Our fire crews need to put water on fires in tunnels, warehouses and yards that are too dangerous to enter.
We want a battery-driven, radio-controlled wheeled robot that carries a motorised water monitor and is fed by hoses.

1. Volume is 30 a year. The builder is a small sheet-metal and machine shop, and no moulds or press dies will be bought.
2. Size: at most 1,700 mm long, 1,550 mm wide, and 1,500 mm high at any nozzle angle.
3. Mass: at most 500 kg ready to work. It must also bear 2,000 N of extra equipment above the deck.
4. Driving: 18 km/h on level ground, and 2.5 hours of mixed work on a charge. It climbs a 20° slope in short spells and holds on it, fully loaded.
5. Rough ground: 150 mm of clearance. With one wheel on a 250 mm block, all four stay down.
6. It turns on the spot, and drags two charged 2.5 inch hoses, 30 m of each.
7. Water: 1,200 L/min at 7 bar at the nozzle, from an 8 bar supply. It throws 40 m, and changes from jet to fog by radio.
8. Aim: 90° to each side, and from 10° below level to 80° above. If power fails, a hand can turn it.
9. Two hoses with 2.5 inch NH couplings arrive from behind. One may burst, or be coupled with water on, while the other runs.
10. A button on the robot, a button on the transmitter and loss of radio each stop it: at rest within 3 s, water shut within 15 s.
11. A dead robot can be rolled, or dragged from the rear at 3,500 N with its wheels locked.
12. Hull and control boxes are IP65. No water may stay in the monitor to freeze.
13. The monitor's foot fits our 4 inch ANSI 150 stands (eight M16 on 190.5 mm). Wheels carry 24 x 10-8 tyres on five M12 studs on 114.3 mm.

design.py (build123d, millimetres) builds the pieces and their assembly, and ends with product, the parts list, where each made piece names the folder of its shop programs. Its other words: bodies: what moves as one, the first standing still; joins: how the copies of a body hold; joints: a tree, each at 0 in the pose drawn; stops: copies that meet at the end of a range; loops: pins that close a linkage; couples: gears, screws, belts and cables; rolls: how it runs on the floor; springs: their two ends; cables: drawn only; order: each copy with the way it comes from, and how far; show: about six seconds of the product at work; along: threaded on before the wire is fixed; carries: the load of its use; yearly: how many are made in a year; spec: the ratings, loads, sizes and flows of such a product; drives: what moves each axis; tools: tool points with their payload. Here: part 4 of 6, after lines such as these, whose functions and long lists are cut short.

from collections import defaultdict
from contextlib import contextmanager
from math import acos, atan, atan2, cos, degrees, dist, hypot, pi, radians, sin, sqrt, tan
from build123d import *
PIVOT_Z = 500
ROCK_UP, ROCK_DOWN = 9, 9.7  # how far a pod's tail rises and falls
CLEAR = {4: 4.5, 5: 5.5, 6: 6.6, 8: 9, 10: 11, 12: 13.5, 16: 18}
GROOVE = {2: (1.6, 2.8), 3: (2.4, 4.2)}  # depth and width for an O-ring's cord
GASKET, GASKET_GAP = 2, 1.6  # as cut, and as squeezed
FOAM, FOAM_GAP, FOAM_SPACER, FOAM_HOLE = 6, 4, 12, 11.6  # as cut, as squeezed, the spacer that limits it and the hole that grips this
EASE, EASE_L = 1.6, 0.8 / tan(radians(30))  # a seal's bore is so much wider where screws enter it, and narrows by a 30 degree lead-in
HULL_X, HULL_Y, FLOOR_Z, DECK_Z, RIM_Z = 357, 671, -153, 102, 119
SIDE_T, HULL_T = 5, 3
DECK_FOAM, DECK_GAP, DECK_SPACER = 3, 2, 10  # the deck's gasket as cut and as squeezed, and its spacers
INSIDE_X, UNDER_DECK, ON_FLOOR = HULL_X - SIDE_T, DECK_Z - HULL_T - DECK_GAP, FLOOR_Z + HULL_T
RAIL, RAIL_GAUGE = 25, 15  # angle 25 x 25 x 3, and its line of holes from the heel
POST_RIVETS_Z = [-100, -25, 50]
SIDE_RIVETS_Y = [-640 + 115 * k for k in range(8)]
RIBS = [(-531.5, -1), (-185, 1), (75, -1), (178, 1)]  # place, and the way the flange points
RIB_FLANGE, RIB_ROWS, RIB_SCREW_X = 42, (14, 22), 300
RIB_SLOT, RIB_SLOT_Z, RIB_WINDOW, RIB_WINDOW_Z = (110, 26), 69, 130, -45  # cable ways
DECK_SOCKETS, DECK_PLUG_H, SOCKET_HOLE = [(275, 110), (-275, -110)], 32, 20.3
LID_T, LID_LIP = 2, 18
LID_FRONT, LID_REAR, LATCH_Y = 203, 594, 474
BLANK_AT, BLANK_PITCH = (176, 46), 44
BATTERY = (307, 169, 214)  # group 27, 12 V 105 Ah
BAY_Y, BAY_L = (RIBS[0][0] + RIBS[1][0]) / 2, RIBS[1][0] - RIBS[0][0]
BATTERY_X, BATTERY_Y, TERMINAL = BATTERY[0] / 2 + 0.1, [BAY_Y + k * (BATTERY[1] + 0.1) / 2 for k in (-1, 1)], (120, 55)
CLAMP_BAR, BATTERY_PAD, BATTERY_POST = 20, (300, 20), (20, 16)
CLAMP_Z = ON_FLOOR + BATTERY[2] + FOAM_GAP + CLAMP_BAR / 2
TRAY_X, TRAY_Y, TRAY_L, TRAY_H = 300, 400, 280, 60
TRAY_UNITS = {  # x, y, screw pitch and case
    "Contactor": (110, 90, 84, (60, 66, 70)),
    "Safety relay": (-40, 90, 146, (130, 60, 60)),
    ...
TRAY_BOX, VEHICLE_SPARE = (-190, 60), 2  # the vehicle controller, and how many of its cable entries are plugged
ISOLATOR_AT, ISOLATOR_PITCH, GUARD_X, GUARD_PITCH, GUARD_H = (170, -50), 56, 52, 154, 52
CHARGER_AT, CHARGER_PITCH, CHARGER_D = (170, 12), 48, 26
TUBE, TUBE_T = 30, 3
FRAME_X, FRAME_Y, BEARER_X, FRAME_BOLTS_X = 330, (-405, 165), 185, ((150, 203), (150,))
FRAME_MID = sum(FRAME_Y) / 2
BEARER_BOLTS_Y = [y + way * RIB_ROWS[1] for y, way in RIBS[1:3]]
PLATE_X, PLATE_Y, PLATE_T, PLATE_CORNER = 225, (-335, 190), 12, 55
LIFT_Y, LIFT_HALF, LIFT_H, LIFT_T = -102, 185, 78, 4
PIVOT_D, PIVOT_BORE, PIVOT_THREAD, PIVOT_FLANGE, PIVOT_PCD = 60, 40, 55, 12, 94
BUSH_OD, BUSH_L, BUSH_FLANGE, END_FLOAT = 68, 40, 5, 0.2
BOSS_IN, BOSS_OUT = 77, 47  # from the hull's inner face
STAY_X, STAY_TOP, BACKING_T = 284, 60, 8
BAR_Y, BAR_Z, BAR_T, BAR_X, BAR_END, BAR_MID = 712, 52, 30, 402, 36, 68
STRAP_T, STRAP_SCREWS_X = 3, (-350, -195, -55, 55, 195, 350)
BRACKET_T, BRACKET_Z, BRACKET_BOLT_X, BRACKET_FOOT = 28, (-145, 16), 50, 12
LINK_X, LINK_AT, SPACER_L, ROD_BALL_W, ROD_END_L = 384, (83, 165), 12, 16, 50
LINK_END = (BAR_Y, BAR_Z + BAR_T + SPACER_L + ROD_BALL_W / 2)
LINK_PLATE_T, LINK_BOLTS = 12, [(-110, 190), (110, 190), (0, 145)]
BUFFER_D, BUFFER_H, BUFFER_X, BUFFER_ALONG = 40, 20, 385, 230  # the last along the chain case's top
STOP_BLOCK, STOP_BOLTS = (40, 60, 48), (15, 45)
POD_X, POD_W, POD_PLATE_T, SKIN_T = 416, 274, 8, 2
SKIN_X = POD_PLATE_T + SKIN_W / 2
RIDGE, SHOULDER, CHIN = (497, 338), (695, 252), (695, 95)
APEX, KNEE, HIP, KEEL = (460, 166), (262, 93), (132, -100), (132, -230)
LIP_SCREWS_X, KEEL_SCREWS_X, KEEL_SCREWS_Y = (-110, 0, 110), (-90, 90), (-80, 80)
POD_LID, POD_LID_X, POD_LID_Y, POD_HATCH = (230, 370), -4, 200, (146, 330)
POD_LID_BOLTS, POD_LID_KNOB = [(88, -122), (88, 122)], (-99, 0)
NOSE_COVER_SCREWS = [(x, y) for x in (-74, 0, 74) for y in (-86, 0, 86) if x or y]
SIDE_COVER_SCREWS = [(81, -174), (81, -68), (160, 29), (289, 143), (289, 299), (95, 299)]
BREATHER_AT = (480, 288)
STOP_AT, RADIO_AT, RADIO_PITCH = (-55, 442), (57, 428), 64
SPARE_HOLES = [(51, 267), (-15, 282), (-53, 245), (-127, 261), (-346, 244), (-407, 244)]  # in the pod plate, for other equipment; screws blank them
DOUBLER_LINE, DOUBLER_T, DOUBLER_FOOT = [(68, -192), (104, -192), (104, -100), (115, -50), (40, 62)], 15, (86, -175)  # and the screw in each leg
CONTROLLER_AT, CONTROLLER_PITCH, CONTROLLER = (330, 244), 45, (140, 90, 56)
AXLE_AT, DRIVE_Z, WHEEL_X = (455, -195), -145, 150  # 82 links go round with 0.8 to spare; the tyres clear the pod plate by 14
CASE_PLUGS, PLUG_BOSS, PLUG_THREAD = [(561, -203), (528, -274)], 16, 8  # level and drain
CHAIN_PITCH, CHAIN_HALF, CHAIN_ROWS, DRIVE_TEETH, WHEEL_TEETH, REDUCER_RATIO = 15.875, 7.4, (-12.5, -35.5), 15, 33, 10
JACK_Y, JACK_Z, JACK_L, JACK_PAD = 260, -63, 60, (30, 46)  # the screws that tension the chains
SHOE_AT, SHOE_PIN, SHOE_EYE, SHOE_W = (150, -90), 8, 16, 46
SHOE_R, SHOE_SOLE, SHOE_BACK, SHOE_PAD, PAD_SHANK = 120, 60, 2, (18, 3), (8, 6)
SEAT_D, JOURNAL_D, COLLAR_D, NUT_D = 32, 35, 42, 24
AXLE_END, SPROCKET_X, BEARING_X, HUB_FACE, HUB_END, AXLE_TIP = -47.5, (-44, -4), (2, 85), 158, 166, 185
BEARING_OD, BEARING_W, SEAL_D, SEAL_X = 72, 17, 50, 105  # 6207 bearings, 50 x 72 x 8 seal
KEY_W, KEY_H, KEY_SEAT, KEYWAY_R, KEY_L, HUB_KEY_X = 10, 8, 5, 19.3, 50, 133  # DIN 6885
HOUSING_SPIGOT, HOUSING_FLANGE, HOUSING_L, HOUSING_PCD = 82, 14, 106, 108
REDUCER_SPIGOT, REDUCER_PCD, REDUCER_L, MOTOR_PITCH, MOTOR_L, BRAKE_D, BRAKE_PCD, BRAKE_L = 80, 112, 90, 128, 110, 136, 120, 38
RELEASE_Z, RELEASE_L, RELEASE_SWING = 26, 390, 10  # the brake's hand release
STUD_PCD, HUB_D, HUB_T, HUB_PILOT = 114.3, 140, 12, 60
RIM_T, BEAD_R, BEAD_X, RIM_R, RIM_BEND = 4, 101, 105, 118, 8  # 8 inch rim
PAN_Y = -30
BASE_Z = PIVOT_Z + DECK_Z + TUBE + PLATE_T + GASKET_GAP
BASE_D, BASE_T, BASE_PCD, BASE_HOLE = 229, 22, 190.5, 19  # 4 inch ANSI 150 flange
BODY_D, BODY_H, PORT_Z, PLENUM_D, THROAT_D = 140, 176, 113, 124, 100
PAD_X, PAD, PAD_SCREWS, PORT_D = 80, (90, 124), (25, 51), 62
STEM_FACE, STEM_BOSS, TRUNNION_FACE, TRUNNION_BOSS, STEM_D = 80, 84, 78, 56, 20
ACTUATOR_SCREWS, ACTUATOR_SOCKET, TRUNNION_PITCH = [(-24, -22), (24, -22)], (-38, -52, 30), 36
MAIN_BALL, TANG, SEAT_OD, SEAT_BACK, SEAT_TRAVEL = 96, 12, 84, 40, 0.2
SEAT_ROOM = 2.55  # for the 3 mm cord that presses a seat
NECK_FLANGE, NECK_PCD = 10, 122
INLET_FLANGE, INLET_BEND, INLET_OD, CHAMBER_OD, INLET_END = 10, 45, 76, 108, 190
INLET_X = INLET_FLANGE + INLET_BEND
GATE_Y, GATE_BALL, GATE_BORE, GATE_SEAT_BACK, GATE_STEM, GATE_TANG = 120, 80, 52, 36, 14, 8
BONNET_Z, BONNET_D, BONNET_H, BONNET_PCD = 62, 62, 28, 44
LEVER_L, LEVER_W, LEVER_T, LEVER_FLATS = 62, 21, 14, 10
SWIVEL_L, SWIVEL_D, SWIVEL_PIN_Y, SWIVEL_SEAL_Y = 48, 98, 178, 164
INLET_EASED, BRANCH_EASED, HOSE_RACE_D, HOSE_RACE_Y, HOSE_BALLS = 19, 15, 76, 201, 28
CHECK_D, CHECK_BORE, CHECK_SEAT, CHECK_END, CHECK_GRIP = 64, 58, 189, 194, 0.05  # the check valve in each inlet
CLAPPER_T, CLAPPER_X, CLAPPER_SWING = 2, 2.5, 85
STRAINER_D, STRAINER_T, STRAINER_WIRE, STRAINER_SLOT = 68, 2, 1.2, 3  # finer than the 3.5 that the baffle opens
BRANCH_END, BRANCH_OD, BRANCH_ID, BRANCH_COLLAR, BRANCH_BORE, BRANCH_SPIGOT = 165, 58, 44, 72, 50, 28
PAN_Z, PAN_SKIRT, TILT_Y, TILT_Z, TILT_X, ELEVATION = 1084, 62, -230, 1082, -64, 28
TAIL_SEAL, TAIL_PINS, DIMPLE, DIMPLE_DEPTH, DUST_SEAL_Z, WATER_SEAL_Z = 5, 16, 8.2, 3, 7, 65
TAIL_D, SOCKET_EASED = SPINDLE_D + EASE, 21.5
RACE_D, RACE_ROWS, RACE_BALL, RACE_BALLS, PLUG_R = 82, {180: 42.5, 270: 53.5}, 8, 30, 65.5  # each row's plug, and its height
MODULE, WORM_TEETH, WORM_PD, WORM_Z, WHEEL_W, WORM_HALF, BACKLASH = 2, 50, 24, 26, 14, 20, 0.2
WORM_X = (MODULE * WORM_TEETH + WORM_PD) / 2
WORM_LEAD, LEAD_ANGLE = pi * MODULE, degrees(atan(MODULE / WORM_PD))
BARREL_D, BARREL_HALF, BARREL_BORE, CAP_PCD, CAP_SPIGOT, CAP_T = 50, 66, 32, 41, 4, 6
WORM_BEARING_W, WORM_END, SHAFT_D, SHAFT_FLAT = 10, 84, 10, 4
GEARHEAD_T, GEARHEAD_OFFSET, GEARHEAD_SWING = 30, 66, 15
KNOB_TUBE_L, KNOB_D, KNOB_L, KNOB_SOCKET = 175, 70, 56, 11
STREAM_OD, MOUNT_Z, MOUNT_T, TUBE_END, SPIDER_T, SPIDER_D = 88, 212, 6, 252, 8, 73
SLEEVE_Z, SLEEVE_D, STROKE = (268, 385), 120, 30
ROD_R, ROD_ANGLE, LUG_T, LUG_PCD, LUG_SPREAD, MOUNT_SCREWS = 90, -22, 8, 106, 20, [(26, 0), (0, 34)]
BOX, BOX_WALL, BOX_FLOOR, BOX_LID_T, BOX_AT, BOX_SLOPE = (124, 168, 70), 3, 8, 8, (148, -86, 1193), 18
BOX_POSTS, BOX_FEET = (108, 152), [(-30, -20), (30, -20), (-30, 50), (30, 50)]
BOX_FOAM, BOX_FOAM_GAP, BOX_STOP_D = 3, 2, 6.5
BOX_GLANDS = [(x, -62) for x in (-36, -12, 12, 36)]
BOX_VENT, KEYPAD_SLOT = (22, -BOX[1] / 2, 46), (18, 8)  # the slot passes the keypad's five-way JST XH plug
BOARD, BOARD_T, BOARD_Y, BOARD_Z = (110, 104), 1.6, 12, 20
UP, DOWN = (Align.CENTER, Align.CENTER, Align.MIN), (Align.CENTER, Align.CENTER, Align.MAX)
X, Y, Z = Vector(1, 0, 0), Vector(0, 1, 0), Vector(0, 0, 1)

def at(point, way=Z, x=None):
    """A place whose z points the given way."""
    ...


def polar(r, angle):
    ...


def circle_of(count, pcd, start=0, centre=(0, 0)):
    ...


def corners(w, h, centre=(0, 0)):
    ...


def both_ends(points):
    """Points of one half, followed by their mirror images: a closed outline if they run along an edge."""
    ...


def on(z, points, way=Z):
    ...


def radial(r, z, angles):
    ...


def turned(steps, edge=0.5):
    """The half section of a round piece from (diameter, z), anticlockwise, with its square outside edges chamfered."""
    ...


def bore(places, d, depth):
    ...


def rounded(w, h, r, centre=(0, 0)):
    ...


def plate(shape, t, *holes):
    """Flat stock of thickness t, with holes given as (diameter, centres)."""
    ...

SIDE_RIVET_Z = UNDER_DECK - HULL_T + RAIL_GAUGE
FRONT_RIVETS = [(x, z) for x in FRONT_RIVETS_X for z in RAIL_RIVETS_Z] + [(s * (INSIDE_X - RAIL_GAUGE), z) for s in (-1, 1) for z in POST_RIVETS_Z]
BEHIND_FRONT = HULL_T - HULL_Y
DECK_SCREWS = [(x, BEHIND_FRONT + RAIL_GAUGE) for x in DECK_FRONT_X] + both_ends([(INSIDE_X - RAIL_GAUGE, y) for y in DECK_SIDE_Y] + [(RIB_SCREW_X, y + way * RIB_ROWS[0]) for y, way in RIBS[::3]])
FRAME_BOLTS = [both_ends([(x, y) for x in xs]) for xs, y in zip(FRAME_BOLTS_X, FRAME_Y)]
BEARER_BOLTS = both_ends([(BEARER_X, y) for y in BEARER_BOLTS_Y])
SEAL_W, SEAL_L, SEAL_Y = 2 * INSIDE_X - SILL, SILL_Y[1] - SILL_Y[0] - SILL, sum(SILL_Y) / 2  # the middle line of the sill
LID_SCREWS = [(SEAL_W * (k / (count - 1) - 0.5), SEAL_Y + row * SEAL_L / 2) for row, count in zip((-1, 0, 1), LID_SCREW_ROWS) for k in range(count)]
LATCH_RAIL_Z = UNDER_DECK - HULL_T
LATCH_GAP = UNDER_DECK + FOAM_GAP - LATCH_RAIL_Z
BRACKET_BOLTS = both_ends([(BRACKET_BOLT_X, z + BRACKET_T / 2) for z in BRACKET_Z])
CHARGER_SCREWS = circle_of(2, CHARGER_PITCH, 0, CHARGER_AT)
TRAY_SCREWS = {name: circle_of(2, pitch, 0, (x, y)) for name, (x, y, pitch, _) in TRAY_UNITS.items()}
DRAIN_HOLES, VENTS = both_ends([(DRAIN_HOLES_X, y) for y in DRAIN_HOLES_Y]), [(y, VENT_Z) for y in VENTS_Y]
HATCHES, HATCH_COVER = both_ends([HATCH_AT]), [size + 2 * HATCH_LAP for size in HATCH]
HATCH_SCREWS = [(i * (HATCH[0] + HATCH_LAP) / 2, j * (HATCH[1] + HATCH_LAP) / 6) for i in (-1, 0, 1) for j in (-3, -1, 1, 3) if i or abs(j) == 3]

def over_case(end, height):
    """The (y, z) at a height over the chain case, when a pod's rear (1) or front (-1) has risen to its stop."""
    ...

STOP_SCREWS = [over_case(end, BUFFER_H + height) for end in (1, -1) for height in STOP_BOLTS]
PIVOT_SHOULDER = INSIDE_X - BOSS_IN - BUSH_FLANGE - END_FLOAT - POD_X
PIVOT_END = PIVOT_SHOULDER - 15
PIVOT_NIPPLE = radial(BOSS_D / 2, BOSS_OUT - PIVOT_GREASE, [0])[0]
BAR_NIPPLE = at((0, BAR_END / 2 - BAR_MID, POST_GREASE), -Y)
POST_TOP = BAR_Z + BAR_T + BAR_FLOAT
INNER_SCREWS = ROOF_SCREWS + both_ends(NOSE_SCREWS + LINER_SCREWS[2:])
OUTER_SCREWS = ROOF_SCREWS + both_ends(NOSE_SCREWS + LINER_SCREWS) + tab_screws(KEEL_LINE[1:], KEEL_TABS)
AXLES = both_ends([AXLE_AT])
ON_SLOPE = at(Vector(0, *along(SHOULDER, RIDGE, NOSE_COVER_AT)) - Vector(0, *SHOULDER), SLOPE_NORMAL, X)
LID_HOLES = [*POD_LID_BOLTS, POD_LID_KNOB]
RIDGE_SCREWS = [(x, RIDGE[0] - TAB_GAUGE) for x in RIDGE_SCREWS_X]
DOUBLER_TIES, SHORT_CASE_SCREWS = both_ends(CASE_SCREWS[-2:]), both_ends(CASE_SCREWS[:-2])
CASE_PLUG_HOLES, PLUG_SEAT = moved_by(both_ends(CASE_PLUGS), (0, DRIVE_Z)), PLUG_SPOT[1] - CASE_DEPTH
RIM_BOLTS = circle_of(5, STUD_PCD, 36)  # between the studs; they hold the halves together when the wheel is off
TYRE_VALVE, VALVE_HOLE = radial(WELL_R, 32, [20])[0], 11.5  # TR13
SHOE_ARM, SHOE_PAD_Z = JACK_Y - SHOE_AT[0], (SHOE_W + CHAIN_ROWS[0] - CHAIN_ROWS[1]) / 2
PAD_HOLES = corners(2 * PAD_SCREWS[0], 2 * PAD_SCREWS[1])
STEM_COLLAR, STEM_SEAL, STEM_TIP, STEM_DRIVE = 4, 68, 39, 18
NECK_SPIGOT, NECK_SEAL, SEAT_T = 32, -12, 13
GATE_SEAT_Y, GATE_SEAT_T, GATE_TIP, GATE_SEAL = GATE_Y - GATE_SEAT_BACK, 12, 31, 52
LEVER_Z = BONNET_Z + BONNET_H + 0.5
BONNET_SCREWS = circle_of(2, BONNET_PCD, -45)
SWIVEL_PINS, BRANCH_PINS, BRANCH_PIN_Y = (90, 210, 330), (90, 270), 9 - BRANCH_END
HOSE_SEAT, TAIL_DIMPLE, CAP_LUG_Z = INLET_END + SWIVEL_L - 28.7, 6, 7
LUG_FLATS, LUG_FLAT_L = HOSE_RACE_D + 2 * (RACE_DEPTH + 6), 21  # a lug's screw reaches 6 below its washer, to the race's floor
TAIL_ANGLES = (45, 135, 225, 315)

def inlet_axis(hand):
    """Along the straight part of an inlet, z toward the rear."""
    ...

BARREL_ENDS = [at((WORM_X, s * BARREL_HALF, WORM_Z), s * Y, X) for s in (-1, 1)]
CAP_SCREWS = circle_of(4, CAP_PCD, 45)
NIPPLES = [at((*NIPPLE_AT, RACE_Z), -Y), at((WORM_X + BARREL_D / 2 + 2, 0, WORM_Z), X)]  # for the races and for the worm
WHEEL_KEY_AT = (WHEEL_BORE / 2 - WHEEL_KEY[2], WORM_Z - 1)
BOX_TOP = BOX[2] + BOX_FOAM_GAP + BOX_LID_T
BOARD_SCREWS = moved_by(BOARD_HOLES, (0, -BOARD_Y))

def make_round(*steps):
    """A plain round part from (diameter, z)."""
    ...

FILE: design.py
def make_valve_actuator():
    """Gear case on the valve, the motor across its front, a chain case on the right and the override knob on the left; z points forward."""
    with BuildPart() as actuator:
        plate(rounded(96, 80, 10, (0, 2)), 44)
        extrude(Plane.YZ.offset(-80) * rounded(50, 50, 8, (36, 28)), 196)
        extrude(Plane.YZ.offset(-72) * rounded(62, 112, 12, (28, 60)), 20)
        extrude(Plane.XY.offset(6) * rounded(72, 30, 4, (8, -49)), 36)  # junction box, with its lamp and its lid's screw
        with Locations((-6, -52, 42), (30, -50, 42)):
            Cylinder(5, 4, align=UP)
        with Locations(at(ACTUATOR_SOCKET, -Y)):
            Cylinder(7, 18, align=DOWN)
        with Locations(at((-52, 28, 86), X)):
            Cylinder(29, 160, align=UP)
            Cylinder(31, 22, align=UP)
        with Locations(at((116, 32, 40), X)):
            Cylinder(10, 12, align=UP)
        with Locations(at((128, 32, 40), X)):
            Cylinder(KNOB_D / 2, 26, align=UP)
        revolve(turned([(0, 0), (26.1, 0), (26.1, 8), (34.2, 8), (34.2, 26), (0, 26)], 0), mode=Mode.SUBTRACT)
        bore(on(44, ACTUATOR_SCREWS), CLEAR[6], 44)
        bore(on(44, ACTUATOR_SCREWS), 11, 2)
    return actuator.part


def make_valve_actuator_output():
    with BuildPart() as output:
        revolve(turned([(0, 2), (26, 2), (26, 8.1), (34, 8.1), (34, 25.9), (0, 25.9)], 0))
        extrude(rounded(TANG, STEM_D + 0.2, 0), STEM_DRIVE + 1, mode=Mode.SUBTRACT)
    return output.part


def make_pattern_actuator():
    """Its rod leaves the front face, z = 0, at the origin."""
    with BuildPart() as actuator:
        extrude(rounded(64, 118, 4, (18, 35)), -54)
        with Locations((18, 62, -54)):
            Cylinder(21, 50, align=DOWN)
        with Locations((12, 74, 0)):
            Cone(4.5, 3, 2.5, align=UP)  # the cover's screw
        bore([at((0, 0, 0))], 12.1, 6)
        bore([at((0, 0, -6))], 16.1, STROKE + 8)
        bore(on(0, MOUNT_SCREWS), 6, 12)
    return actuator.part


def make_pattern_rod():
    shoulder = SLEEVE_Z[0] - LUG_T - MOUNT_Z
    return make_round((0, -14), (16, -14), (16, -6), (12, -6), (12, shoulder), (8, shoulder), (8, shoulder + 19), (0, shoulder + 19))


# ---------------------------------------------------------------- where each copy sits, in the order of assembly

PLACES, BODIES, STEPS, JOINS = defaultdict(list), defaultdict(list), [[]], []

JOINTS, STOPS, LOOPS, COUPLES, DRIVES, WHEELS = [], [], [], [], [], []
SIDES = {1: "left", -1: "right"}
HULL, BASE = Pos(0, 0, PIVOT_Z), Pos(0, PAN_Y, BASE_Z)
POD = {side: HULL * Pos(side * POD_X, 0, 0) * Rot(0, 0, 90 - 90 * side) for side in SIDES}
BOSS = {side: HULL * at((side * INSIDE_X, 0, 0), side * X, Z) for side in SIDES}
JET = Vector(0, -cos(radians(ELEVATION)), sin(radians(ELEVATION)))
NOZZLE = at((0, TILT_Y, TILT_Z), JET, X)
PAN = Pos(0, PAN_Y, PAN_Z)
VEHICLE_BOX = HULL * Pos(TRAY_BOX[0], TRAY_Y + TRAY_BOX[1], ON_FLOOR + TRAY_H)


def xyz(v):
    return [round(c, 4) + 0.0 for c in (v.position if isinstance(v, Location) else Vector(v))]


def axis_of(place, way=Z):
    return (place * Pos(way)).position - place.position


def across(x, point=(0, 0), way=1):
    """A place at (y, z) whose own z runs along x."""
    return at((x, *point), way * X, Y)


def fit(piece, body, places):
    """Records copies of a piece on a body, and gives their names."""
    places = places if isinstance(places, list) else [places]
    names = [f"{piece}-{len(PLACES[piece]) + k + 1}" for k in range(len(places))]
    PLACES[piece] += places
    BODIES[body] += names
    return names


def named(piece):
    return [f"{piece}-{k + 1}" for k in range(len(PLACES[piece]))]


def step(names, *moves, **words):
    """The moves lead from the copies' place outward."""
    route = {"path": [xyz(move) for move in moves]} if len(moves) > 1 else {"from": xyz(moves[0].normalized()), "travel": round(moves[0].length)} if moves else {}
    STEPS[-1].append({"put": names, **route, **words})
    return names


def put(piece, body, places, *moves, **words):
    names = step(fit(piece, body, places), *moves, **words)
    return names if isinstance(places, list) else names[0]


def drive_in(piece, body, frame, places, travel=60, *moves):
    """Fasteners, each along its own axis, and then by any further moves."""
    batches = defaultdict(list)
    for place in places:
        batches[tuple(xyz(axis_of(frame * place)))].append(frame * place)
    return [name for way, batch in batches.items() for name in put(piece, body, batch, Vector(way) * travel, *moves)]


@contextmanager
def aside(name, *moves):
    """A group that is built on the bench, and then fitted."""
    STEPS.append([])
    yield
    steps = STEPS.pop()
    STEPS[-1].append({"group": name, "steps": steps})
    step([f"@{name}"], *moves)


def join(kind, one, *others):
    JOINS.extend([one, other, kind] for other in others)


def joint(name, kind, parent, child, place, way, **words):
    JOINTS.append({"name": name, "type": kind, "on": parent, "moves": child, "at": xyz(place), "axis": xyz(way), **words})


def clinch(piece, sheet, body, frame, places):
    join("press", sheet, *drive_in(piece, body, frame, places, 20))


def bearing(size, inner_body, outer_body, place, move):
    return step(fit(f"Bearing {size} inner ring", inner_body, place) + fit(f"Bearing {size} outer ring", outer_body, place), move)


def build_hull():
    floor = put("Hull floor", "hull", HULL)
    sides = [put("Hull side", "hull", HULL * across(x), X * x) for x in (INSIDE_X, -HULL_X)]
    join("weld", floor, *sides, put("Electrics tray", "hull", HULL * Pos(0, TRAY_Y, ON_FLOOR + TRAY_H), Z * 300))
    stays = [put("Pivot stay", "hull", HULL * across(x), Z * 300) for x in (STAY_X, -STAY_X - SIDE_T)]
    join("weld", floor, *stays)
    for s, side, stay in zip(SIDES, sides, stays):
        join("weld", put("Pivot housing", "hull", BOSS[s], s * X * 100), side, stay)
    for k, (y, way) in enumerate(RIBS):
        place = HULL * Pos(0, y, 0) * Rot(0, 0, 90 - 90 * way)
        if k in (1, 2):
            with aside(f"rib {k}", Z * 300):
                rib = put("Hull rib", "hull", place)
                clinch("Clinch nut M8", rib, "hull", place, on(UNDER_DECK - HULL_T, both_ends([(BEARER_X, RIB_ROWS[1])]), -Z))
            join("weld", rib, *stays)
        else:
            rib = put("Hull rib", "hull", place, Z * 300)
        join("weld", rib, floor, *sides)
    join("weld", floor, *put("Battery stop", "hull", [HULL * at((s * (BATTERY[0] + FOAM_GAP), BAY_Y, ON_FLOOR), -s * Y, s * X) for s in SIDES], Z * 300))
    with aside("latch rail", Z * 80):
        latch_rail = put("Latch rail", "hull", HULL * at((0, LATCH_Y - RAIL_GAUGE, LATCH_RAIL_Z), -X, Y))
        clinch("Clinch nut M8", latch_rail, "hull", HULL, on(LATCH_RAIL_Z - HULL_T, [(0, LATCH_Y)], -Z))
    join("weld", latch_rail, *sides)
    with aside("sill", Z * 80):
        sill = put("Lid sill", "hull", HULL * Pos(0, 0, UNDER_DECK - HULL_T))
        clinch("Clinch nut M6", sill, "hull", HULL, on(UNDER_DECK - HULL_T, LID_SCREWS, -Z))
    join("weld", sill, floor, rib, *sides)
    posts = [put("Corner post", "hull", HULL * at((s * INSIDE_X, BEHIND_FRONT, POST_RIVETS_Z[1]), -s * Z, -s * X), -Y * 60) for s in SIDES]
    for post, side in zip(posts, sides):
        join("weld", post, side)
    for z, way in ((ON_FLOOR, 1), (UNDER_DECK, -1)):
        join("weld", put("Front rail", "hull", HULL * at((0, BEHIND_FRONT, z), -way * X, way * Z), -Y * 60), *posts)
    for s, name in SIDES.items():
        put(f"Side rail {name}", "hull", HULL * at((s * INSIDE_X, 0, UNDER_DECK - HULL_T), -s * Y, Z), Z * 60)
        drive_in("Rivet 5x8", "hull", HULL, [across(s * HULL_X, (y, SIDE_RIVET_Z), s) for y in SIDE_RIVETS_Y], 20)
    front = HULL * at((0, BEHIND_FRONT, 0), -Y, X)
    put("Hull front", "hull", front, -Y * 30)
    drive_in("Rivet 5x6", "hull", front, on(HULL_T, FRONT_RIVETS), 20)
    put("Blanking plate", "hull", front * Pos(*BLANK_AT, HULL_T), -Y * 20)
    drive_in("Skin screw", "hull", front, on(HULL_T + SKIN_T, corners(BLANK_PITCH, BLANK_PITCH, BLANK_AT)))
    drive_in("Hull drain", "hull", HULL, on(FLOOR_Z, DRAIN_HOLES, -Z), 20)
    for s in SIDES:
        drive_in("Hull vent", "hull", HULL, [across(s * HULL_X, p, s) for p in VENTS], 40)
        drive_in("Gland nut", "hull", HULL, [across(s * INSIDE_X, p, -s) for p in VENTS], 35, Z * 100)


def build_pivots():
    """Gives the buffers of each side."""
    buffers = {}
    for (s, name), housing in zip(SIDES.items(), named("Pivot housing")):
        place, buffers[s] = BOSS[s], []
        outer = drive_in("Pivot bush", "hull", place, [Pos(0, 0, BOSS_OUT)])
        join("press", housing, *outer, *drive_in("Pivot bush", "hull", place, [at((0, 0, -BOSS_IN), -Z)], 60, -Y * 55, Z * 200))
        drive_in("Pivot seal", "hull", place, [Pos(0, 0, BOSS_OUT + BUSH_FLANGE - GROOVE[3][0] / 2)], 20)
        drive_in("Grease nipple", "hull", place, [PIVOT_NIPPLE], 15)
        for end in (1, -1):
            up = Vector(0, *over_case(end, 1)) - Vector(0, *over_case(end, 0))
            with aside(f"{name} stop {end}", s * X * 30):
                put("Stop block", "hull", HULL * at((s * HULL_X, *over_case(end, BUFFER_H + STOP_BLOCK[1] / 2)), s * X, up.cross(s * X)))
                buffers[s] += drive_in("Buffer", "hull", HULL, [at((s * BUFFER_X, *over_case(end, BUFFER_H)), -up)])
        drive_in("Cap screw M8x16", "hull", HULL, [across(s * INSIDE_X, p, -s) for p in STOP_SCREWS], 60, Z * 200)
    post = HULL * Pos(0, BAR_Y, 0)
    with aside("post", Y * 100):
        put("Crossbar post", "hull", post)
        for z, move in zip(BRACKET_Z, (-Z, Z)):
            put("Post bracket", "hull", post * Pos(0, 0, z), move * 90)
        put("Post washer", "hull", post * at((0, 0, BRACKET_Z[0]), -Z), -Z * 20)
        drive_in("Button screw M8x16", "hull", post, [at((0, 0, BRACKET_Z[0] - LIFT_T), -Z)])
    drive_in("Cap screw M8x35", "hull", HULL, [at((x, HULL_Y + BRACKET_FOOT, z), Y) for x, z in BRACKET_BOLTS])
    put("Post backing", "hull", HULL * at((0, HULL_Y - HULL_T, 0), -Y, X), -Y * 114, Z * 300)
    drive_in("Lock nut M8", "hull", HULL, [at((x, HULL_Y - HULL_T - BACKING_T, z), -Y) for x, z in BRACKET_BOLTS], 106, Z * 300)
    return buffers


def build_box(name, body, place, screw, *moves, spare=0):
    """The first holes, if spare, are plugged."""
    up = axis_of(place)
    with aside(name, *moves):
        put("Controller box", body, place)
        drive_in("Gland plug", body, place, on(0, BOX_GLANDS[:spare], -Z))
        drive_in("Gland", body, place, on(0, BOX_GLANDS[spare:], -Z))
        drive_in("Gland nut", body, place, on(BOX_WALL, BOX_GLANDS), 90)
        drive_in("Box vent", body, place, [at(BOX_VENT, -Y)], 20)
        drive_in("Gland nut", body, place * Pos(0, BOX_WALL, 0), [at(BOX_VENT, Y)], 20, up * 50)
    drive_in("Sealing washer", body, place, on(BOX_FLOOR, BOX_FEET), 100)
    drive_in(screw, body, place, on(BOX_FLOOR + 1, BOX_FEET), 100)
    put("Controller board", body, place * Pos(0, BOARD_Y, BOARD_Z), up * 70, *moves[1:])
    drive_in("Board screw", body, place, on(BOARD_Z + BOARD_T, BOARD_SCREWS), 80)
    put("Box gasket", body, place * Pos(0, 0, BOX[2] - (BOX_FOAM - BOX_FOAM_GAP) / 2), up * 20, *moves[1:])
    lid = put("Box lid", body, place * Pos(0, 0, BOX_TOP - BOX_LID_T), up * 20, *moves[1:])
    drive_in("Box screw", body, place, on(BOX_TOP - 3, corners(*BOX_POSTS)))
    join("glue", lid, put("Keypad", body, place * Pos(0, 0, BOX_TOP), up * 20, *moves[1:]))


def build_electrics():
    tray = HULL * Pos(0, TRAY_Y, ON_FLOOR + TRAY_H)
    for name, (x, y, *_) in TRAY_UNITS.items():
        put(name, "hull", tray * Pos(x, y, 0), *([Z * 70, -Y * 100] if y > 0 else []), Z * 250)
        drive_in("Skin screw", "hull", tray, on(HULL_T, TRAY_SCREWS[name]), 250)
    build_box("vehicle controller", "hull", VEHICLE_BOX, "Long skin screw", Z * 70, -Y * 120, Z * 250, spare=VEHICLE_SPARE)
    wall = HULL * at((ISOLATOR_AT[0], HULL_Y, ISOLATOR_AT[1]), Y, X)
    switch = step(fit("Isolator", "hull", wall) + fit("Isolator knob", "isolator knob", wall * Pos(0, 0, 18)), Y * 100)
    joint("isolator", "hinge", "hull", "isolator knob", wall, Y, range=[0, 90], holds_by=switch)
    drive_in("Long skin screw", "hull", wall, on(6, corners(ISOLATOR_PITCH, ISOLATOR_PITCH)))
    put("Isolator guard", "hull", [wall * Pos(s * GUARD_X, 0, 0) for s in SIDES], Y * 60)
    drive_in("Skin screw", "hull", wall, on(HULL_T, corners(2 * GUARD_X, GUARD_PITCH)))
    put("Charging socket", "hull", HULL * at((CHARGER_AT[0], HULL_Y, CHARGER_AT[1]), Y, X), Y * 100)
    drive_in("Long skin screw", "hull", HULL, [at((x, HULL_Y + 6, z), Y) for x, z in CHARGER_SCREWS])
    for y, way in RIBS[1:]:
        rib = HULL * at((0, y + min(0, way * HULL_T), 0), Y, X)
        put("Slot grommet", "hull", rib * Pos(0, -RIB_SLOT_Z, 0), -way * Y * 20, Z * 100)
        if y > 0:
            put("Window grommet", "hull", [rib * Pos(s * BATTERY_X, -RIB_WINDOW_Z, 0) for s in SIDES], -way * Y * 20, Z * 250)
    for s, stop in zip(SIDES, named("Battery stop")):
        join("glue", stop, put("Battery pad", "hull", HULL * across(s * (BATTERY[0] + FOAM_GAP), (BAY_Y, ON_FLOOR + RAIL / 2), -s), Z * 300))
        for rib, (y, way) in zip(named("Hull rib")[:2], RIBS):
            join("glue", rib, put("Battery pad", "hull", HULL * at((s * BATTERY_X, y, ON_FLOOR + RAIL), -way * Y, X), -way * Y * 20, Z * 300))
    for s in SIDES:
        for y, way in zip(BATTERY_Y, (1, -1)):
            battery = put("Battery", "hull", HULL * Pos(s * BATTERY_X, y, ON_FLOOR) * Rot(0, 0, 90 - 90 * way), Z * 300)
            for end, lead in ((1, way * Y), (-1, -s * X if way > 0 else Y)):
                post = HULL * at((s * (BATTERY_X + end * TERMINAL[0]), y + way * TERMINAL[1], ON_FLOOR + BATTERY[2]), Z, lead)
                kind, cover = ("clamp", "Post fuse") if (s, way, end) == (1, -1, -1) else ("press", "Terminal boot")
                join(kind, battery, put(cover, "hull", post, Z * 60))
        clamp = HULL * at((s * BATTERY_X, BAY_Y, CLAMP_Z), Y, X)
        with aside(f"{SIDES[s]} battery clamp", Z * 80):
            join("glue", put("Battery clamp", "hull", clamp), put("Battery pad", "hull", clamp * at((0, CLAMP_BAR / 2, 0), Y, Z), -Z * 20))
    drive_in("Cap screw M8x20", "hull", HULL, [at((s * BATTERY_X, y + way * HULL_T, CLAMP_Z), way * Y) for s in SIDES for y, way in RIBS[:2]], 70, Z * 100)


def build_axle(side, pod, wheel, point):
    frame, out = POD[side] * across(0, point), side * X
    along_axle = lambda z: frame * Pos(0, 0, z)
    with aside(f"{wheel} axle", out * 80):
        housing = put("Axle housing", pod, along_axle(POD_PLATE_T))
        outer = bearing("6207", wheel, pod, along_axle(BEARING_X[1]), out * 50)
        axle = put("Axle", wheel, frame, -out * 220)
        inner = bearing("6207", wheel, pod, along_axle(BEARING_X[0]), -out * 80)
        join("press", axle, outer[0], inner[0])
        join("press", housing, outer[1], inner[1], put("Axle seal", pod, along_axle(SEAL_X), out * 100))
        fit_keys("Hub key", wheel, frame, HUB_KEY_X, [1, -1], out * 100)
        with aside(f"{wheel} hub", out * 100):
            put("Wheel hub", wheel, along_axle(HUB_FACE))
            drive_in("Bolt M12x40", wheel, frame, on(HUB_FACE - HUB_T, circle_of(5, STUD_PCD), -Z))
        put("Hub washer", wheel, along_axle(HUB_END), out * 40)
        put("Hub nut", wheel, along_axle(HUB_END + 4), out * 40)
    drive_in("Button screw M8x20", pod, frame, on(0, circle_of(6, HOUSING_PCD), -Z))
    put("Axle spacer", wheel, along_axle(SPROCKET_X[1]), -out * 60)


def build_motor(side, pod, shaft, rotor):
    frame, out = POD[side] * across(POD_PLATE_T, (0, DRIVE_Z)), side * X
    motor, brake, encoder = (frame * Pos(0, 0, z) for z in (REDUCER_L, REDUCER_L + MOTOR_L, REDUCER_L + MOTOR_L + BRAKE_L))
    _, output, sun = step(fit("Reducer", pod, frame) + fit("Reducer output", shaft, frame) + fit("Reducer input", rotor, frame), out * 80)
    drive_in("Button screw M8x20", pod, frame, on(-POD_PLATE_T, circle_of(4, REDUCER_PCD), -Z))
    parts = step(fit("Motor stator", pod, motor) + fit("Motor rotor", rotor, motor), out * 80)
    drive_in("Cap screw M8x20", pod, motor, on(12, corners(MOTOR_PITCH, MOTOR_PITCH)), 130)
    release, yoke = f"{SIDES[side]} brake release", brake * Pos(0, 0, RELEASE_Z)
    magnet, _, lever = step(fit("Brake", pod, brake) + fit("Brake disc", rotor, brake) + fit("Brake release", release, yoke), out * 70)
    joint(release, "hinge", pod, release, yoke, -side * Y, range=[0, RELEASE_SWING], holds_by=[magnet, lever])
    drive_in("Cap screw M6x50", pod, encoder, on(0, circle_of(3, BRAKE_PCD, 90)), 70)
    put("Encoder", pod, encoder, out * 30)
    drive_in("Cap screw M4x12", pod, encoder, on(4, circle_of(2, 54)))
    for body in (shaft, rotor):
        joint(body, "hinge", pod, body, frame, X)
    COUPLES.append({"follows": rotor, "drive": shaft, "ratio": REDUCER_RATIO, "between": [sun, output], "unit": True})
    DRIVES.append({"joint": f"{SIDES[side]} rear wheel", "by": parts, "rated": 170, "peak": 550, "speed": 950, "brake": True})


def fit_keys(piece, body, frame, z, sides, *moves):
    for s in sides:
        put(piece, body, frame * at((s * (SEAT_D / 2 - KEY_SEAT), 0, z), s * X, Z), axis_of(frame, s * X) * 6, *moves)


def build_chains(side, pod, shaft, wheels):
    """Gives the chain case."""
    frame, inward, middle, pod_plate = POD[side], -side * X * 80, sum(SPROCKET_X) / 2, named("Pod plate")[-1]
    fit_keys("Sprocket key", shaft, frame * across(0, (0, DRIVE_Z)), middle, [1], inward)
    small = put("Drive sprocket", shaft, frame * across(middle, (0, DRIVE_Z)), inward)
    for wheel, (y, z), row, end in zip(wheels, AXLES, CHAIN_ROWS, (1, -1)):
        fit_keys("Sprocket key", wheel, frame * across(0, (y, z)), middle, [1, -1], inward)
        large = put("Wheel sprocket", wheel, frame * across(middle, (y, z), end), inward)
        chain = put("Chain", pod, frame * at((row, 0, DRIVE_Z), X, (0, y, z - DRIVE_Z)), in_place="wound")
        pivot = (end * SHOE_AT[0], SHOE_AT[1])
        join("press", pod_plate, put("Shoe pin", pod, frame * across(POD_PLATE_T, pivot, -1), inward))
        shoe = frame * at((middle - end * SHOE_W / 2, *pivot), end * X, end * Y)
        with aside(f"{wheel} shoe", inward):
            join("press", put("Chain shoe", pod, shoe), put("Shoe pad", pod, shoe * at((SHOE_ARM, SHOE_BACK, SHOE_PAD_Z), Y), Z * 20))
        pair = {"follows": shaft, "drive": wheel, "between": [small, large]} if "rear" in wheel else {"follows": wheel, "drive": shaft, "between": [large, small]}
        COUPLES.append({**pair, "belt": chain})
    for body, point in ((shaft, (0, DRIVE_Z)), *zip(wheels, AXLES)):
        put("Circlip", body, frame * across(SPROCKET_X[0], point), inward)
    with aside(f"{pod} case", inward):
        case = put("Chain case", pod, frame * across(0, (0, DRIVE_Z)))
        put("Case seal", pod, frame * across(-GROOVE[3][0] / 2, (0, DRIVE_Z)), side * X * 20)
    drive_in("Button screw M6x20", pod, frame, [across(POD_PLATE_T, p) for p in SHORT_CASE_SCREWS])
    drive_in("Cap screw M6x35", pod, frame, [across(POD_PLATE_T + DOUBLER_T, p) for p in DOUBLER_TIES], 40)
    jacks = [(row, end * JACK_Y) for row, end in zip(CHAIN_ROWS, (1, -1))]
    drive_in(f"Set screw M10x{JACK_L}", pod, frame, on(SHOE_AT[1] + SHOE_BACK + SHOE_PAD[1] + JACK_L, jacks))
    drive_in("Nut M10", pod, frame, on(JACK_Z, jacks), 70)
    drive_in("Oil plug", pod, frame, [across(PLUG_SEAT, p, -1) for p in both_ends(CASE_PLUGS)])
    return case


def build_skin(side, pod):
    frame, out, middle = POD[side], side * X, POD[side] * Pos(SKIN_X, 0, 0)
    top, ends = middle * Pos(0, 0, RIDGE[1]), [middle * Rot(0, 0, turn) for turn in (0, 180)]
    lids = [top * Pos(POD_LID_X, y, 0) for y in (-POD_LID_Y, POD_LID_Y)]
    with aside(f"{pod} roof", Z * 80):
        roof = put(f"Pod roof {SIDES[side]}", pod, top)
        for lid in lids:
            clinch("Clinch nut M6", roof, pod, lid, on(-SKIN_T, LID_HOLES, -Z))
        for end in ends:
            put("Ridge strip", pod, end * Pos(0, *RIDGE), -Z * 40)
            drive_in("Skin screw", pod, end, on(RIDGE[1], RIDGE_SCREWS))
        button, head = top * Pos(*STOP_AT, 0), f"{SIDES[side]} stop button"
        parts = step(fit("Stop button", pod, button) + fit("Stop button head", head, button), Z * 70)
        joint(head, "slide", pod, head, button, -Z, range=[0, 4], holds_by=parts)
        drive_in("Stop button nut", pod, button, [at((0, 0, -SKIN_T), -Z)])
        if side < 0:
            put("Radio receiver", pod, top * Pos(*RADIO_AT, 0), Z * 30)
            drive_in("Cap screw M4x12", pod, top, on(-SKIN_T, circle_of(2, RADIO_PITCH, 0, RADIO_AT), -Z))
    for end in ends:
        put("Wheel liner", pod, end * Pos(0, *AXLE_AT), out * 300)
        put("Pod nose", pod, end * Pos(0, *SHOULDER), out * 300)
    drive_in("Long skin screw", pod, frame, [across(0, p, -1) for p in INNER_SCREWS])
    put("Keel floor", pod, middle * Pos(0, 0, KEEL[1]), out * 300)
    for end in ends:
        drive_in("Skin screw", pod, end, [at((x, y, z + RAIL_GAUGE), Y) for (y, z), xs in ((CHIN, LIP_SCREWS_X), (KEEL, KEEL_SCREWS_X)) for x in xs], 30)
    panel = frame * across(POD_W - SKIN_T)
    with aside(f"{pod} side", out * 40):
        put("Side panel", pod, panel)
        drive_in("Breather", pod, panel, on(SKIN_T, [BREATHER_AT]))
        drive_in("Breather nut", pod, panel, on(0, [BREATHER_AT], -Z))
    drive_in("Skin screw", pod, panel, on(SKIN_T, OUTER_SCREWS))
    put("Side cover", pod, panel * Pos(0, 0, SKIN_T), out * 20)
    drive_in("Skin screw", pod, panel, on(2 * SKIN_T, both_ends(SIDE_COVER_SCREWS)))
    for end, lid in zip(ends, lids):
        slope = end * Pos(0, *SHOULDER) * ON_SLOPE
        put("Nose cover", pod, slope, axis_of(slope) * 20)
        drive_in("Skin screw", pod, slope, on(SKIN_T, NOSE_COVER_SCREWS))
        put("Pod lid gasket", pod, lid * Pos(0, 0, (FOAM_GAP - FOAM) / 2), Z * 40)
        drive_in("Lid spacer", pod, lid, on(0, LID_HOLES), 20)
        put("Pod lid", pod, lid * Pos(0, 0, FOAM_GAP), Z * 40)
        drive_in("Lid screw", pod, lid, on(FOAM_GAP + SKIN_T, POD_LID_BOLTS))
        drive_in("Star knob", pod, lid, on(FOAM_GAP + SKIN_T, [POD_LID_KNOB]))


def build_pod(side, buffers):
    name, frame, out = SIDES[side], POD[side], side * X
    pod, shaft, rotor = (f"{name} {part}" for part in ("pod", "drive shaft", "rotor"))
    wheels = [f"{name} {end} wheel" for end in ("rear", "front")[::side]]
    joint(f"{name} rock", "hinge", "hull", pod, frame, X, range=[-ROCK_DOWN, ROCK_UP])
    with aside(pod, out * 220):
        put("Pod plate", pod, frame * across(0))
        drive_in("Button screw M4x8", pod, frame * across(0), on(0, SPARE_HOLES, -Z))
        pivot = put("Pivot shaft", pod, frame * across(0), -out * 30)
        join("press", pivot, put(f"Pivot insert {name}", pod, frame * across(PIVOT_END), -out * 30))
        put("Pivot doubler", pod, frame * across(POD_PLATE_T), out * 30)
        drive_in("Cap screw M8x35", pod, frame * across(POD_PLATE_T), on(DOUBLER_T, circle_of(6, PIVOT_PCD)))
        drive_in("Button screw M8x20", pod, frame * across(0), on(0, both_ends([DOUBLER_FOOT]), -Z))
        put("Link plate", pod, HULL * across(side * (POD_X - LINK_PLATE_T / 2) - LINK_PLATE_T / 2), -out * 30)
        drive_in("Bolt M8x35", pod, frame * across(0), on(-LINK_PLATE_T, LINK_BOLTS, -Z))
        drive_in("Lock nut M8", pod, frame * across(0), on(POD_PLATE_T, LINK_BOLTS))
        for wheel, point in zip(wheels, AXLES):
            build_axle(side, pod, wheel, point)
            joint(wheel, "hinge", pod, wheel, frame * across(WHEEL_X, point), X)
        build_motor(side, pod, shaft, rotor)
        case = build_chains(side, pod, shaft, wheels)
        put("Motor controller", pod, frame * across(POD_PLATE_T, CONTROLLER_AT), out * 80)
        drive_in("Button screw M6x16", pod, frame * across(0), on(0, circle_of(2, CONTROLLER_PITCH, 0, CONTROLLER_AT), -Z))
        build_skin(side, pod)
    put("Pivot locknut", pod, frame * across(PIVOT_SHOULDER, way=-1), -out * 30, -Y * 55, -Z * 220)
    STOPS.extend({"joint": f"{name} rock", "at": angle, "between": [case, buffer]} for angle, buffer in zip((ROCK_UP, -ROCK_DOWN), buffers))
    for wheel, point in zip(wheels, AXLES):
        web = frame * across(HUB_FACE + RIM_T, point)
        with aside(wheel, out * 300):
            put("Outer rim", wheel, web)
            drive_in("Tyre valve", wheel, web, [TYRE_VALVE])
            tyre = put("Tyre", wheel, at((frame * across(WHEEL_X, point)).position, X, Y), -out * 260)
            put("Inner rim", wheel, web * Rot(180, 0, 0), -out * 150)
            drive_in("Button screw M8x20", wheel, web, on(RIM_T, RIM_BOLTS), 130)
            drive_in("Lock nut M8", wheel, web, on(-RIM_T, RIM_BOLTS, -Z), 150)
        drive_in("Washer M12", wheel, web, on(RIM_T, circle_of(5, STUD_PCD)), 130)
        drive_in("Lock nut M12", wheel, web, on(RIM_T + 2.5, circle_of(5, STUD_PCD)), 130)
        WHEELS.append([wheel, tyre])


def build_linkage():
    bar = HULL * Pos(0, BAR_Y, BAR_Z)
    joint("differential", "hinge", "hull", "crossbar", bar, Z)
    with aside("crossbar", Z * 80):
        join("press", put("Crossbar", "crossbar", bar), put("Crossbar bush", "crossbar", bar * Rot(180, 0, 0), -Z * 50))
        strap = bar * at((0, BAR_END / 2, BAR_T / 2), Y, X)
        put("Crossbar strap", "crossbar", strap, Y * 20)
        drive_in("Button screw M6x12", "crossbar", strap, on(STRAP_T, [(x, 0) for x in STRAP_SCREWS_X]))
        drive_in("Grease nipple", "crossbar", bar, [BAR_NIPPLE], 15)
    put("Post seal", "hull", HULL * Pos(0, BAR_Y, POST_TOP - GROOVE[2][0] / 2), Z * 20)
    put("Post washer", "hull", HULL * Pos(0, BAR_Y, POST_TOP), Z * 30)
    drive_in("Button screw M8x16", "hull", HULL, on(POST_TOP + LIFT_T, [(0, BAR_Y)]))
    for s, name in SIDES.items():
        link, pod = f"{name} link", f"{name} pod"
        front, rear = HULL * across(s * LINK_X, LINK_AT, -s), HULL * Pos(s * LINK_X, *LINK_END)
        way = (rear.position - front.position).normalized()
        put("Link spacer", pod, front * Pos(0, 0, -ROD_BALL_W / 2 - SPACER_L), Z * 220)
        put("Link spacer", "crossbar", rear * Pos(0, 0, -ROD_BALL_W / 2 - SPACER_L), Z * 30)
        with aside(link, Z * 280):
            put("Link rod", link, at((front.position + rear.position) / 2, way))
            for body, ball, eye, move in ((pod, front, at(front.position, X, way), -way), ("crossbar", rear, at(rear.position, X.cross(way), -way), way)):
                put("Jam nut", link, eye * at((ROD_END_L, 0, 0), X), move * 40)
                step(fit("Rod end", link, eye) + fit("Rod end ball", body, ball), move * 40)
        drive_in("Bolt M12x40", pod, front, [Pos(0, 0, ROD_BALL_W / 2)])
        drive_in("Bolt M12x50", "crossbar", rear, [Pos(0, 0, ROD_BALL_W / 2)], 80)
        joint(link, "ball", pod, link, front, way)
        LOOPS.append({"between": [link, "crossbar"], "at": xyz(rear), "axis": xyz(Z), "type": "ball"})


def build_deck():
    for x, y in HATCHES:
        hatch = HULL * at((x, y, FLOOR_Z), -Z, X)
        put("Hatch gasket", "hull", hatch, -Z * 20)
        put("Belly hatch", "hull", hatch * Pos(0, 0, GASKET_GAP), -Z * 20)
        drive_in("Skin screw", "hull", hatch, on(GASKET_GAP + HULL_T, HATCH_SCREWS))
    put("Deck gasket", "hull", HULL * Pos(0, 0, UNDER_DECK - (DECK_FOAM - DECK_GAP) / 2), Z * 2, -Y * 900)
    drive_in("Deck spacer", "hull", HULL, on(UNDER_DECK, DECK_SCREWS), 40)
    drive_in("Washer M10", "hull", HULL, on(UNDER_DECK, BEARER_BOLTS), 40)
    with aside("deck", Z * 60):
        deck = put("Deck", "hull", HULL * Pos(0, 0, DECK_Z - HULL_T))
        clinch("Clinch nut M8", deck, "hull", HULL, on(DECK_Z - HULL_T, FRAME_BOLTS[0] + FRAME_BOLTS[1], -Z))
        drive_in("Deck socket", "hull", HULL, on(DECK_Z, DECK_SOCKETS))
        drive_in("Socket nut", "hull", HULL, on(DECK_Z - HULL_T, DECK_SOCKETS, -Z))
    drive_in("Long skin screw", "hull", HULL, on(DECK_Z, DECK_SCREWS))
    drive_in("Deck plug", "hull", HULL, on(DECK_Z, DECK_SOCKETS))
    lid = HULL * Pos(0, LATCH_Y, UNDER_DECK + FOAM_GAP)
    join("glue", "Lid sill-1", put("Rear lid gasket", "hull", HULL * Pos(0, SEAL_Y, UNDER_DECK + (FOAM_GAP - FOAM) / 2), Z * 40))
    join("glue", "Latch rail-1", put("Latch spacer", "hull", lid * Pos(0, 0, -LATCH_GAP), Z * 20))
    drive_in("Lid spacer", "hull", HULL, on(UNDER_DECK, LID_SCREWS), 20)
    put("Rear lid", "hull", lid, Z * 40)
    drive_in("Sealing washer M6", "hull", HULL, on(UNDER_DECK + FOAM_GAP + LID_T, LID_SCREWS), 20)
    drive_in("Button screw M6x16", "hull", HULL, on(UNDER_DECK + FOAM_GAP + LID_T + 1.6, LID_SCREWS))
    drive_in("Latch seal", "hull", lid, [Pos(0, 0, LID_T + GROOVE[2][0] / 2)], 20)
    drive_in("Lid latch", "hull", lid, [Pos(0, 0, LID_T)])
    level = HULL * Pos(0, 0, DECK_Z + TUBE / 2)
    with aside("frame", Z * 60):
        first = put("Frame front tube", "hull", level * at((0, FRAME_Y[0], 0), X, Y))
        runners = [put(piece, "hull", level * at((s * x, FRAME_MID, 0), Y, -X), Z * 50) for piece, x in (("Frame side tube", FRAME_X), ("Frame bearer", BEARER_X)) for s in SIDES]
        for tube, bolts in zip((first, put("Frame cross tube", "hull", level * at((0, FRAME_Y[1], 0), X, Y), Z * 50)), FRAME_BOLTS):
            join("weld", tube, *runners, *drive_in("Frame sleeve", "hull", HULL, on(DECK_Z, bolts), 40))
        for s, tube in zip(SIDES, runners[2:]):
            join("weld", tube, *drive_in("Frame sleeve", "hull", HULL, on(DECK_Z, [(s * BEARER_X, y) for y in BEARER_BOLTS_Y]), 40))
            join("weld", put("Frame gusset", "hull", level * at((s * BEARER_X, FRAME_Y[0], (TUBE + HULL_T - s * HULL_T) / 2), s * Z, s * X), Z * 30), tube, first)
        for s, tube in zip(SIDES, runners):
            join("weld", tube, put("Lifting bracket", "hull", level * across(s * (FRAME_X + TUBE / 2 - LIFT_T) - LIFT_T / 2, (LIFT_Y, TUBE / 2)), Z * 30))
    drive_in("Button screw M8x45", "hull", HULL, on(DECK_Z + TUBE + HULL_T, FRAME_BOLTS[0]))


def fit_seat(piece, place, move):
    """A ball valve's seat with the O-ring that presses it."""
    with aside(f"{piece.lower()} {len(PLACES[piece]) + 1}", move):
        seat = put(piece, "hull", place)
        drive_in("Water seal", "hull", place, [at((0, 0, SEAT_ROOM / 2), -Z)], 20)
    return seat


def fill_race(body, frame, d, count):
    for k in sorted(range(1 - count // 2, 1 + count // 2), key=lambda k: -abs(k)):
        angle = 360 * k / count
        turn = {"turn": {"at": xyz(frame), "axis": xyz(axis_of(frame)), "angle": -angle}} if k else {}
        put("Race ball", body, frame * Pos(*polar(d / 2, angle)), axis_of(frame, X) * 40, **turn)


def fit_check_valve(name, tail, axis):
    hinges = {f"{name} clapper {k + 1}": axis * Rot(0, 0, 180 * k) * Pos(CLAPPER_X, 0, CHECK_SEAT - CLAPPER_T) for k in range(2)}
    body, *clappers = step(fit("Check valve", "hull", axis) + [fit("Clapper", *hinge)[0] for hinge in hinges.items()], -Y * 50)
    join("press", tail, body)
    for (hinge, place), clapper in zip(hinges.items(), clappers):
        joint(hinge, "hinge", "hull", hinge, place, axis_of(place, Y), range=[0, CLAPPER_SWING], holds_by="load")
        STOPS.extend({"joint": hinge, "at": angle, "between": [clapper, body]} for angle in (0, CLAPPER_SWING))

def build_inlet(side):
    name, flange = SIDES[side], BASE * Pos(side * (PAD_X + GASKET_GAP), 0, PORT_Z)
    gate, swivel, axis = f"{name} gate", f"{name} hose swivel", flange * inlet_axis(side)
    centre, pad = flange * Pos(side * INLET_X, GATE_Y, 0), BASE * across(side * PAD_X, (0, PORT_Z), side)
    put("Port gasket", "hull", pad, side * X * 30)
    with aside(f"{name} inlet", side * X * 60):
        put(f"Inlet body {name}", "hull", flange)
        fit_seat("Gate seat", axis * Pos(0, 0, GATE_SEAT_Y), Y * 130)
        ball = put("Gate ball", gate, axis * Pos(0, 0, GATE_Y), Y * 130)
        seat = fit_seat("Gate seat", axis * at((0, 0, GATE_Y + GATE_SEAT_BACK), -Z), Y * 70)
        with aside(swivel, Y * 60):
            tail = put("Inlet tail", "hull", axis)
            fit_check_valve(name, tail, axis)
            join("press", tail, put("Strainer", "hull", axis * Pos(0, 0, HOSE_SEAT - STRAINER_T), Y * 20))
            put("Swivel seal", "hull", axis * Pos(0, 0, SWIVEL_SEAL_Y), -Y * 30)
            put("Hose swivel", swivel, axis, Y * 40)
            fill_race(swivel, axis * Pos(0, 0, HOSE_RACE_Y), HOSE_RACE_D, HOSE_BALLS)
            drive_in("Washer M10", swivel, axis, radial(LUG_FLATS / 2, HOSE_RACE_Y, (0, 180)))
            drive_in("Button screw M10x8", swivel, axis, radial(LUG_FLATS / 2 + 2, HOSE_RACE_Y, (0, 180)))
            put("Hose gasket", swivel, axis * Pos(0, 0, HOSE_SEAT), Y * 50)
        drive_in("Set screw M8x16", "hull", axis, radial((SEAT_OD + EASE) / 2 - TAIL_DIMPLE + 15.6, SWIVEL_PIN_Y, SWIVEL_PINS), 30)
        with aside(f"{gate} stem", Z * 60):
            put("Gate stem", gate, centre * Rot(0, 0, 90))
            put("Gate stem seal", gate, centre * Pos(0, 0, GATE_SEAL), -Z * 40)
        put("Bonnet", "hull", centre * Pos(0, 0, BONNET_Z), Z * 60)
        heads = drive_in("Cap screw M6x35", "hull", centre, on(BONNET_Z + BONNET_H, BONNET_SCREWS))
        lever = put("Gate lever", gate, centre * Pos(0, 0, LEVER_Z), Z * 30)
        put("Lever washer", gate, centre * Pos(0, 0, LEVER_Z + LEVER_T), Z * 20)
        drive_in("Button screw M6x12", gate, centre, [Pos(0, 0, LEVER_Z + LEVER_T + 1.6)])
        if side < 0:
            mouth = axis * at((0, 0, -BRANCH_END), -Z, X)
            with aside("branch cap", -Y * 50):
                put("Branch cap", "hull", mouth)
                put("Branch seal", "hull", mouth * Pos(0, 0, 7 - BRANCH_SPIGOT), Y * 30)
                drive_in("Cap screw M8x8", "hull", mouth, radial(BRANCH_COLLAR / 2 + 2, CAP_LUG_Z, (0, 180)))
            drive_in("Set screw M8x16", "hull", axis, radial(BRANCH_COLLAR / 2 - 0.4, BRANCH_PIN_Y, BRANCH_PINS), 30)
    drive_in("Cap screw M8x20", "hull", pad, on(GASKET_GAP + INLET_FLANGE, PAD_HOLES), 130)
    joint(gate, "hinge", "hull", gate, centre, Z, range=[-90, 0], holds_by=[seat, ball])
    joint(swivel, "hinge", "hull", swivel, axis, Y)
    STOPS.extend({"joint": gate, "at": angle, "between": [lever, head]} for angle, head in zip((-90, 0), heads))


def build_valve():
    centre = BASE * Pos(0, 0, PORT_Z)
    stem, trunnion, neck = centre * at((0, 0, 0), -Y, Z), centre * at((0, 0, 0), Y, X), BASE * Pos(0, 0, BODY_H)
    with aside("valve on its plate", Z * 60):
        put("Monitor plate", "hull", BASE * Pos(0, 0, -GASKET_GAP - PLATE_T))
        put("Base gasket", "hull", BASE * Pos(0, 0, -GASKET_GAP), Z * 20)
        put("Valve body", "hull", BASE, Z * 20)
        drive_in("Cap screw M16x60", "hull", BASE, on(BASE_T, circle_of(8, BASE_PCD)), 220)
        drive_in("Lock nut M16", "hull", BASE, on(-GASKET_GAP - PLATE_T, circle_of(8, BASE_PCD), -Z))
        drive_in("Drain valve", "hull", BASE, [at((0, 0, -GASKET_GAP - PLATE_T), -Z)], 30)
    drive_in("Button screw M8x60", "hull", HULL, on(DECK_Z + TUBE + PLATE_T, BEARER_BOLTS + FRAME_BOLTS[1]), 70)
    put("Main ball", "main ball", centre, Z * 130)
    for piece, body, place in (("Trunnion", "hull", trunnion), ("Main stem", "main ball", stem)):
        with aside(piece.lower(), axis_of(place) * 60):
            put(piece, body, place)
            put("Stem seal", body, place * Pos(0, 0, STEM_SEAL), -axis_of(place) * 50)
    drive_in("Cap screw M5x12", "hull", trunnion, on(TRUNNION_FACE + CAP_T, circle_of(2, TRUNNION_PITCH)))
    fit_seat("Main seat", centre * at((0, 0, SEAT_BACK), -Z), Z * 60)
    with aside("neck", Z * 60):
        put("Neck", "hull", neck)
        put("Neck seal", "hull", neck * Pos(0, 0, NECK_SEAL), -Z * 40)
    drive_in("Cap screw M8x20", "hull", neck, on(NECK_FLANGE, circle_of(6, NECK_PCD, 30)), 140)
    face = centre * at((0, -STEM_FACE, 0), -Y, X)
    parts = step(fit("Valve actuator", "hull", face) + fit("Valve actuator output", "main ball", face * Rot(0, 0, 90)), -Y * 40)
    drive_in("Cap screw M6x50", "hull", face, on(42, ACTUATOR_SCREWS), 90)
    joint("valve", "hinge", "hull", "main ball", centre, Y, range=[0, 90])
    DRIVES.append({"joint": "valve", "by": parts, "rated": 60, "peak": 90, "speed": 8})
    for side in SIDES:
        build_inlet(side)


def fit_tail(piece, body, place, end):
    """A spindle with its wheel, or a tube, whose tail, which ends at z = end, is held in a socket by four set screws."""
    out = axis_of(place)
    with aside(f"{piece.lower()} on {body}", out * 60):
        tail = put(piece, body, place)
        if piece == "Spindle":
            put("Wheel key", body, place * at((WHEEL_KEY_AT[0], 0, WHEEL_KEY_AT[1]), X, Z), axis_of(place, X) * 20)
            join("press", tail, put("Worm wheel", body, place, -out * 60))
        put("Water seal", body, place * Pos(0, 0, end + TAIL_SEAL), -out * 20)
    drive_in("Set screw M8x16", body, place, radial(TAIL_D / 2 - DIMPLE_DEPTH + 15.6, end + TAIL_PINS, TAIL_ANGLES), 30)


def close_swivel(frame):
    for angle, z in RACE_ROWS.items():
        fill_race("turret", frame * Pos(0, 0, z) * Rot(0, 0, angle), RACE_D, RACE_BALLS)
        drive_in("Race plug", "turret", frame, radial(PLUG_R, z, [angle]), 30)
    drive_in("Grease nipple", "turret", frame, NIPPLES, 15)


def build_worm_drive(name, frame, wheel, motor_end, **ratings):
    """Worm, gear motor and override knob of a swivel; all ride on the turret."""
    motor, body, centre = f"{name.title()} gearmotor", f"{name} worm", frame * at((WORM_X, 0, WORM_Z), Y, -X)
    way, inward = axis_of(centre), axis_of(centre, X)
    worm = put("Worm", body, centre, way * 170, lead=WORM_LEAD, at=xyz(centre))
    ends = [frame * end * Rot(0, 0, 180) for end in BARREL_ENDS]
    for end in ends:
        join("press", worm, bearing("6201", body, "turret", end * Pos(0, 0, -CAP_SPIGOT - WORM_BEARING_W), axis_of(end) * 50)[0])
    near, far = ends[motor_end], ends[1 - motor_end]
    if motor_end:
        put("Worm cap blind", "turret", far, axis_of(far) * 40)
    else:
        with aside("sealed cap", axis_of(far) * 40):
            join("press", put("Worm cap open", "turret", far), put("Worm seal", "turret", far, -axis_of(far) * 20))
    drive_in("Cap screw M4x16", "turret", far, on(CAP_T, CAP_SCREWS))
    parts = step(fit(motor, "turret", near * Rot(0, 0, 0 if motor_end else 180)) + fit(f"{motor} output", body, near), *([way * 25, inward * 28 - X * 15, way * 400] if motor_end else [-way * 40]))
    if motor_end:
        face = near * Pos(0, 0, GEARHEAD_T)
        with aside("knob extension", way * 15, inward * 18 + X * 12, way * 300):
            put("Knob tube", "turret", face)
            put("Knob shaft", body, face, -way * 200)
        drive_in("Cap screw M4x45", "turret", face, on(CAP_T, CAP_SCREWS), 48, X * 250)
        knob = face * Pos(0, 0, KNOB_TUBE_L + 1)
    else:
        drive_in("Cap screw M4x40", "turret", near, on(GEARHEAD_T, CAP_SCREWS))
        knob = far * Pos(0, 0, CAP_T + 1)
    put("Override knob", body, knob, way * 30)
    drive_in("Set screw M5x8", body, knob, radial(SHAFT_FLAT + 8, 6, [0]), 15)
    joint(body, "hinge", "turret", body, centre, way)
    COUPLES.append({"follows": body, "drive": name, "ratio": -WORM_TEETH if motor_end else WORM_TEETH, "between": [worm, wheel]})
    DRIVES.append({"joint": name, "by": parts, **ratings})
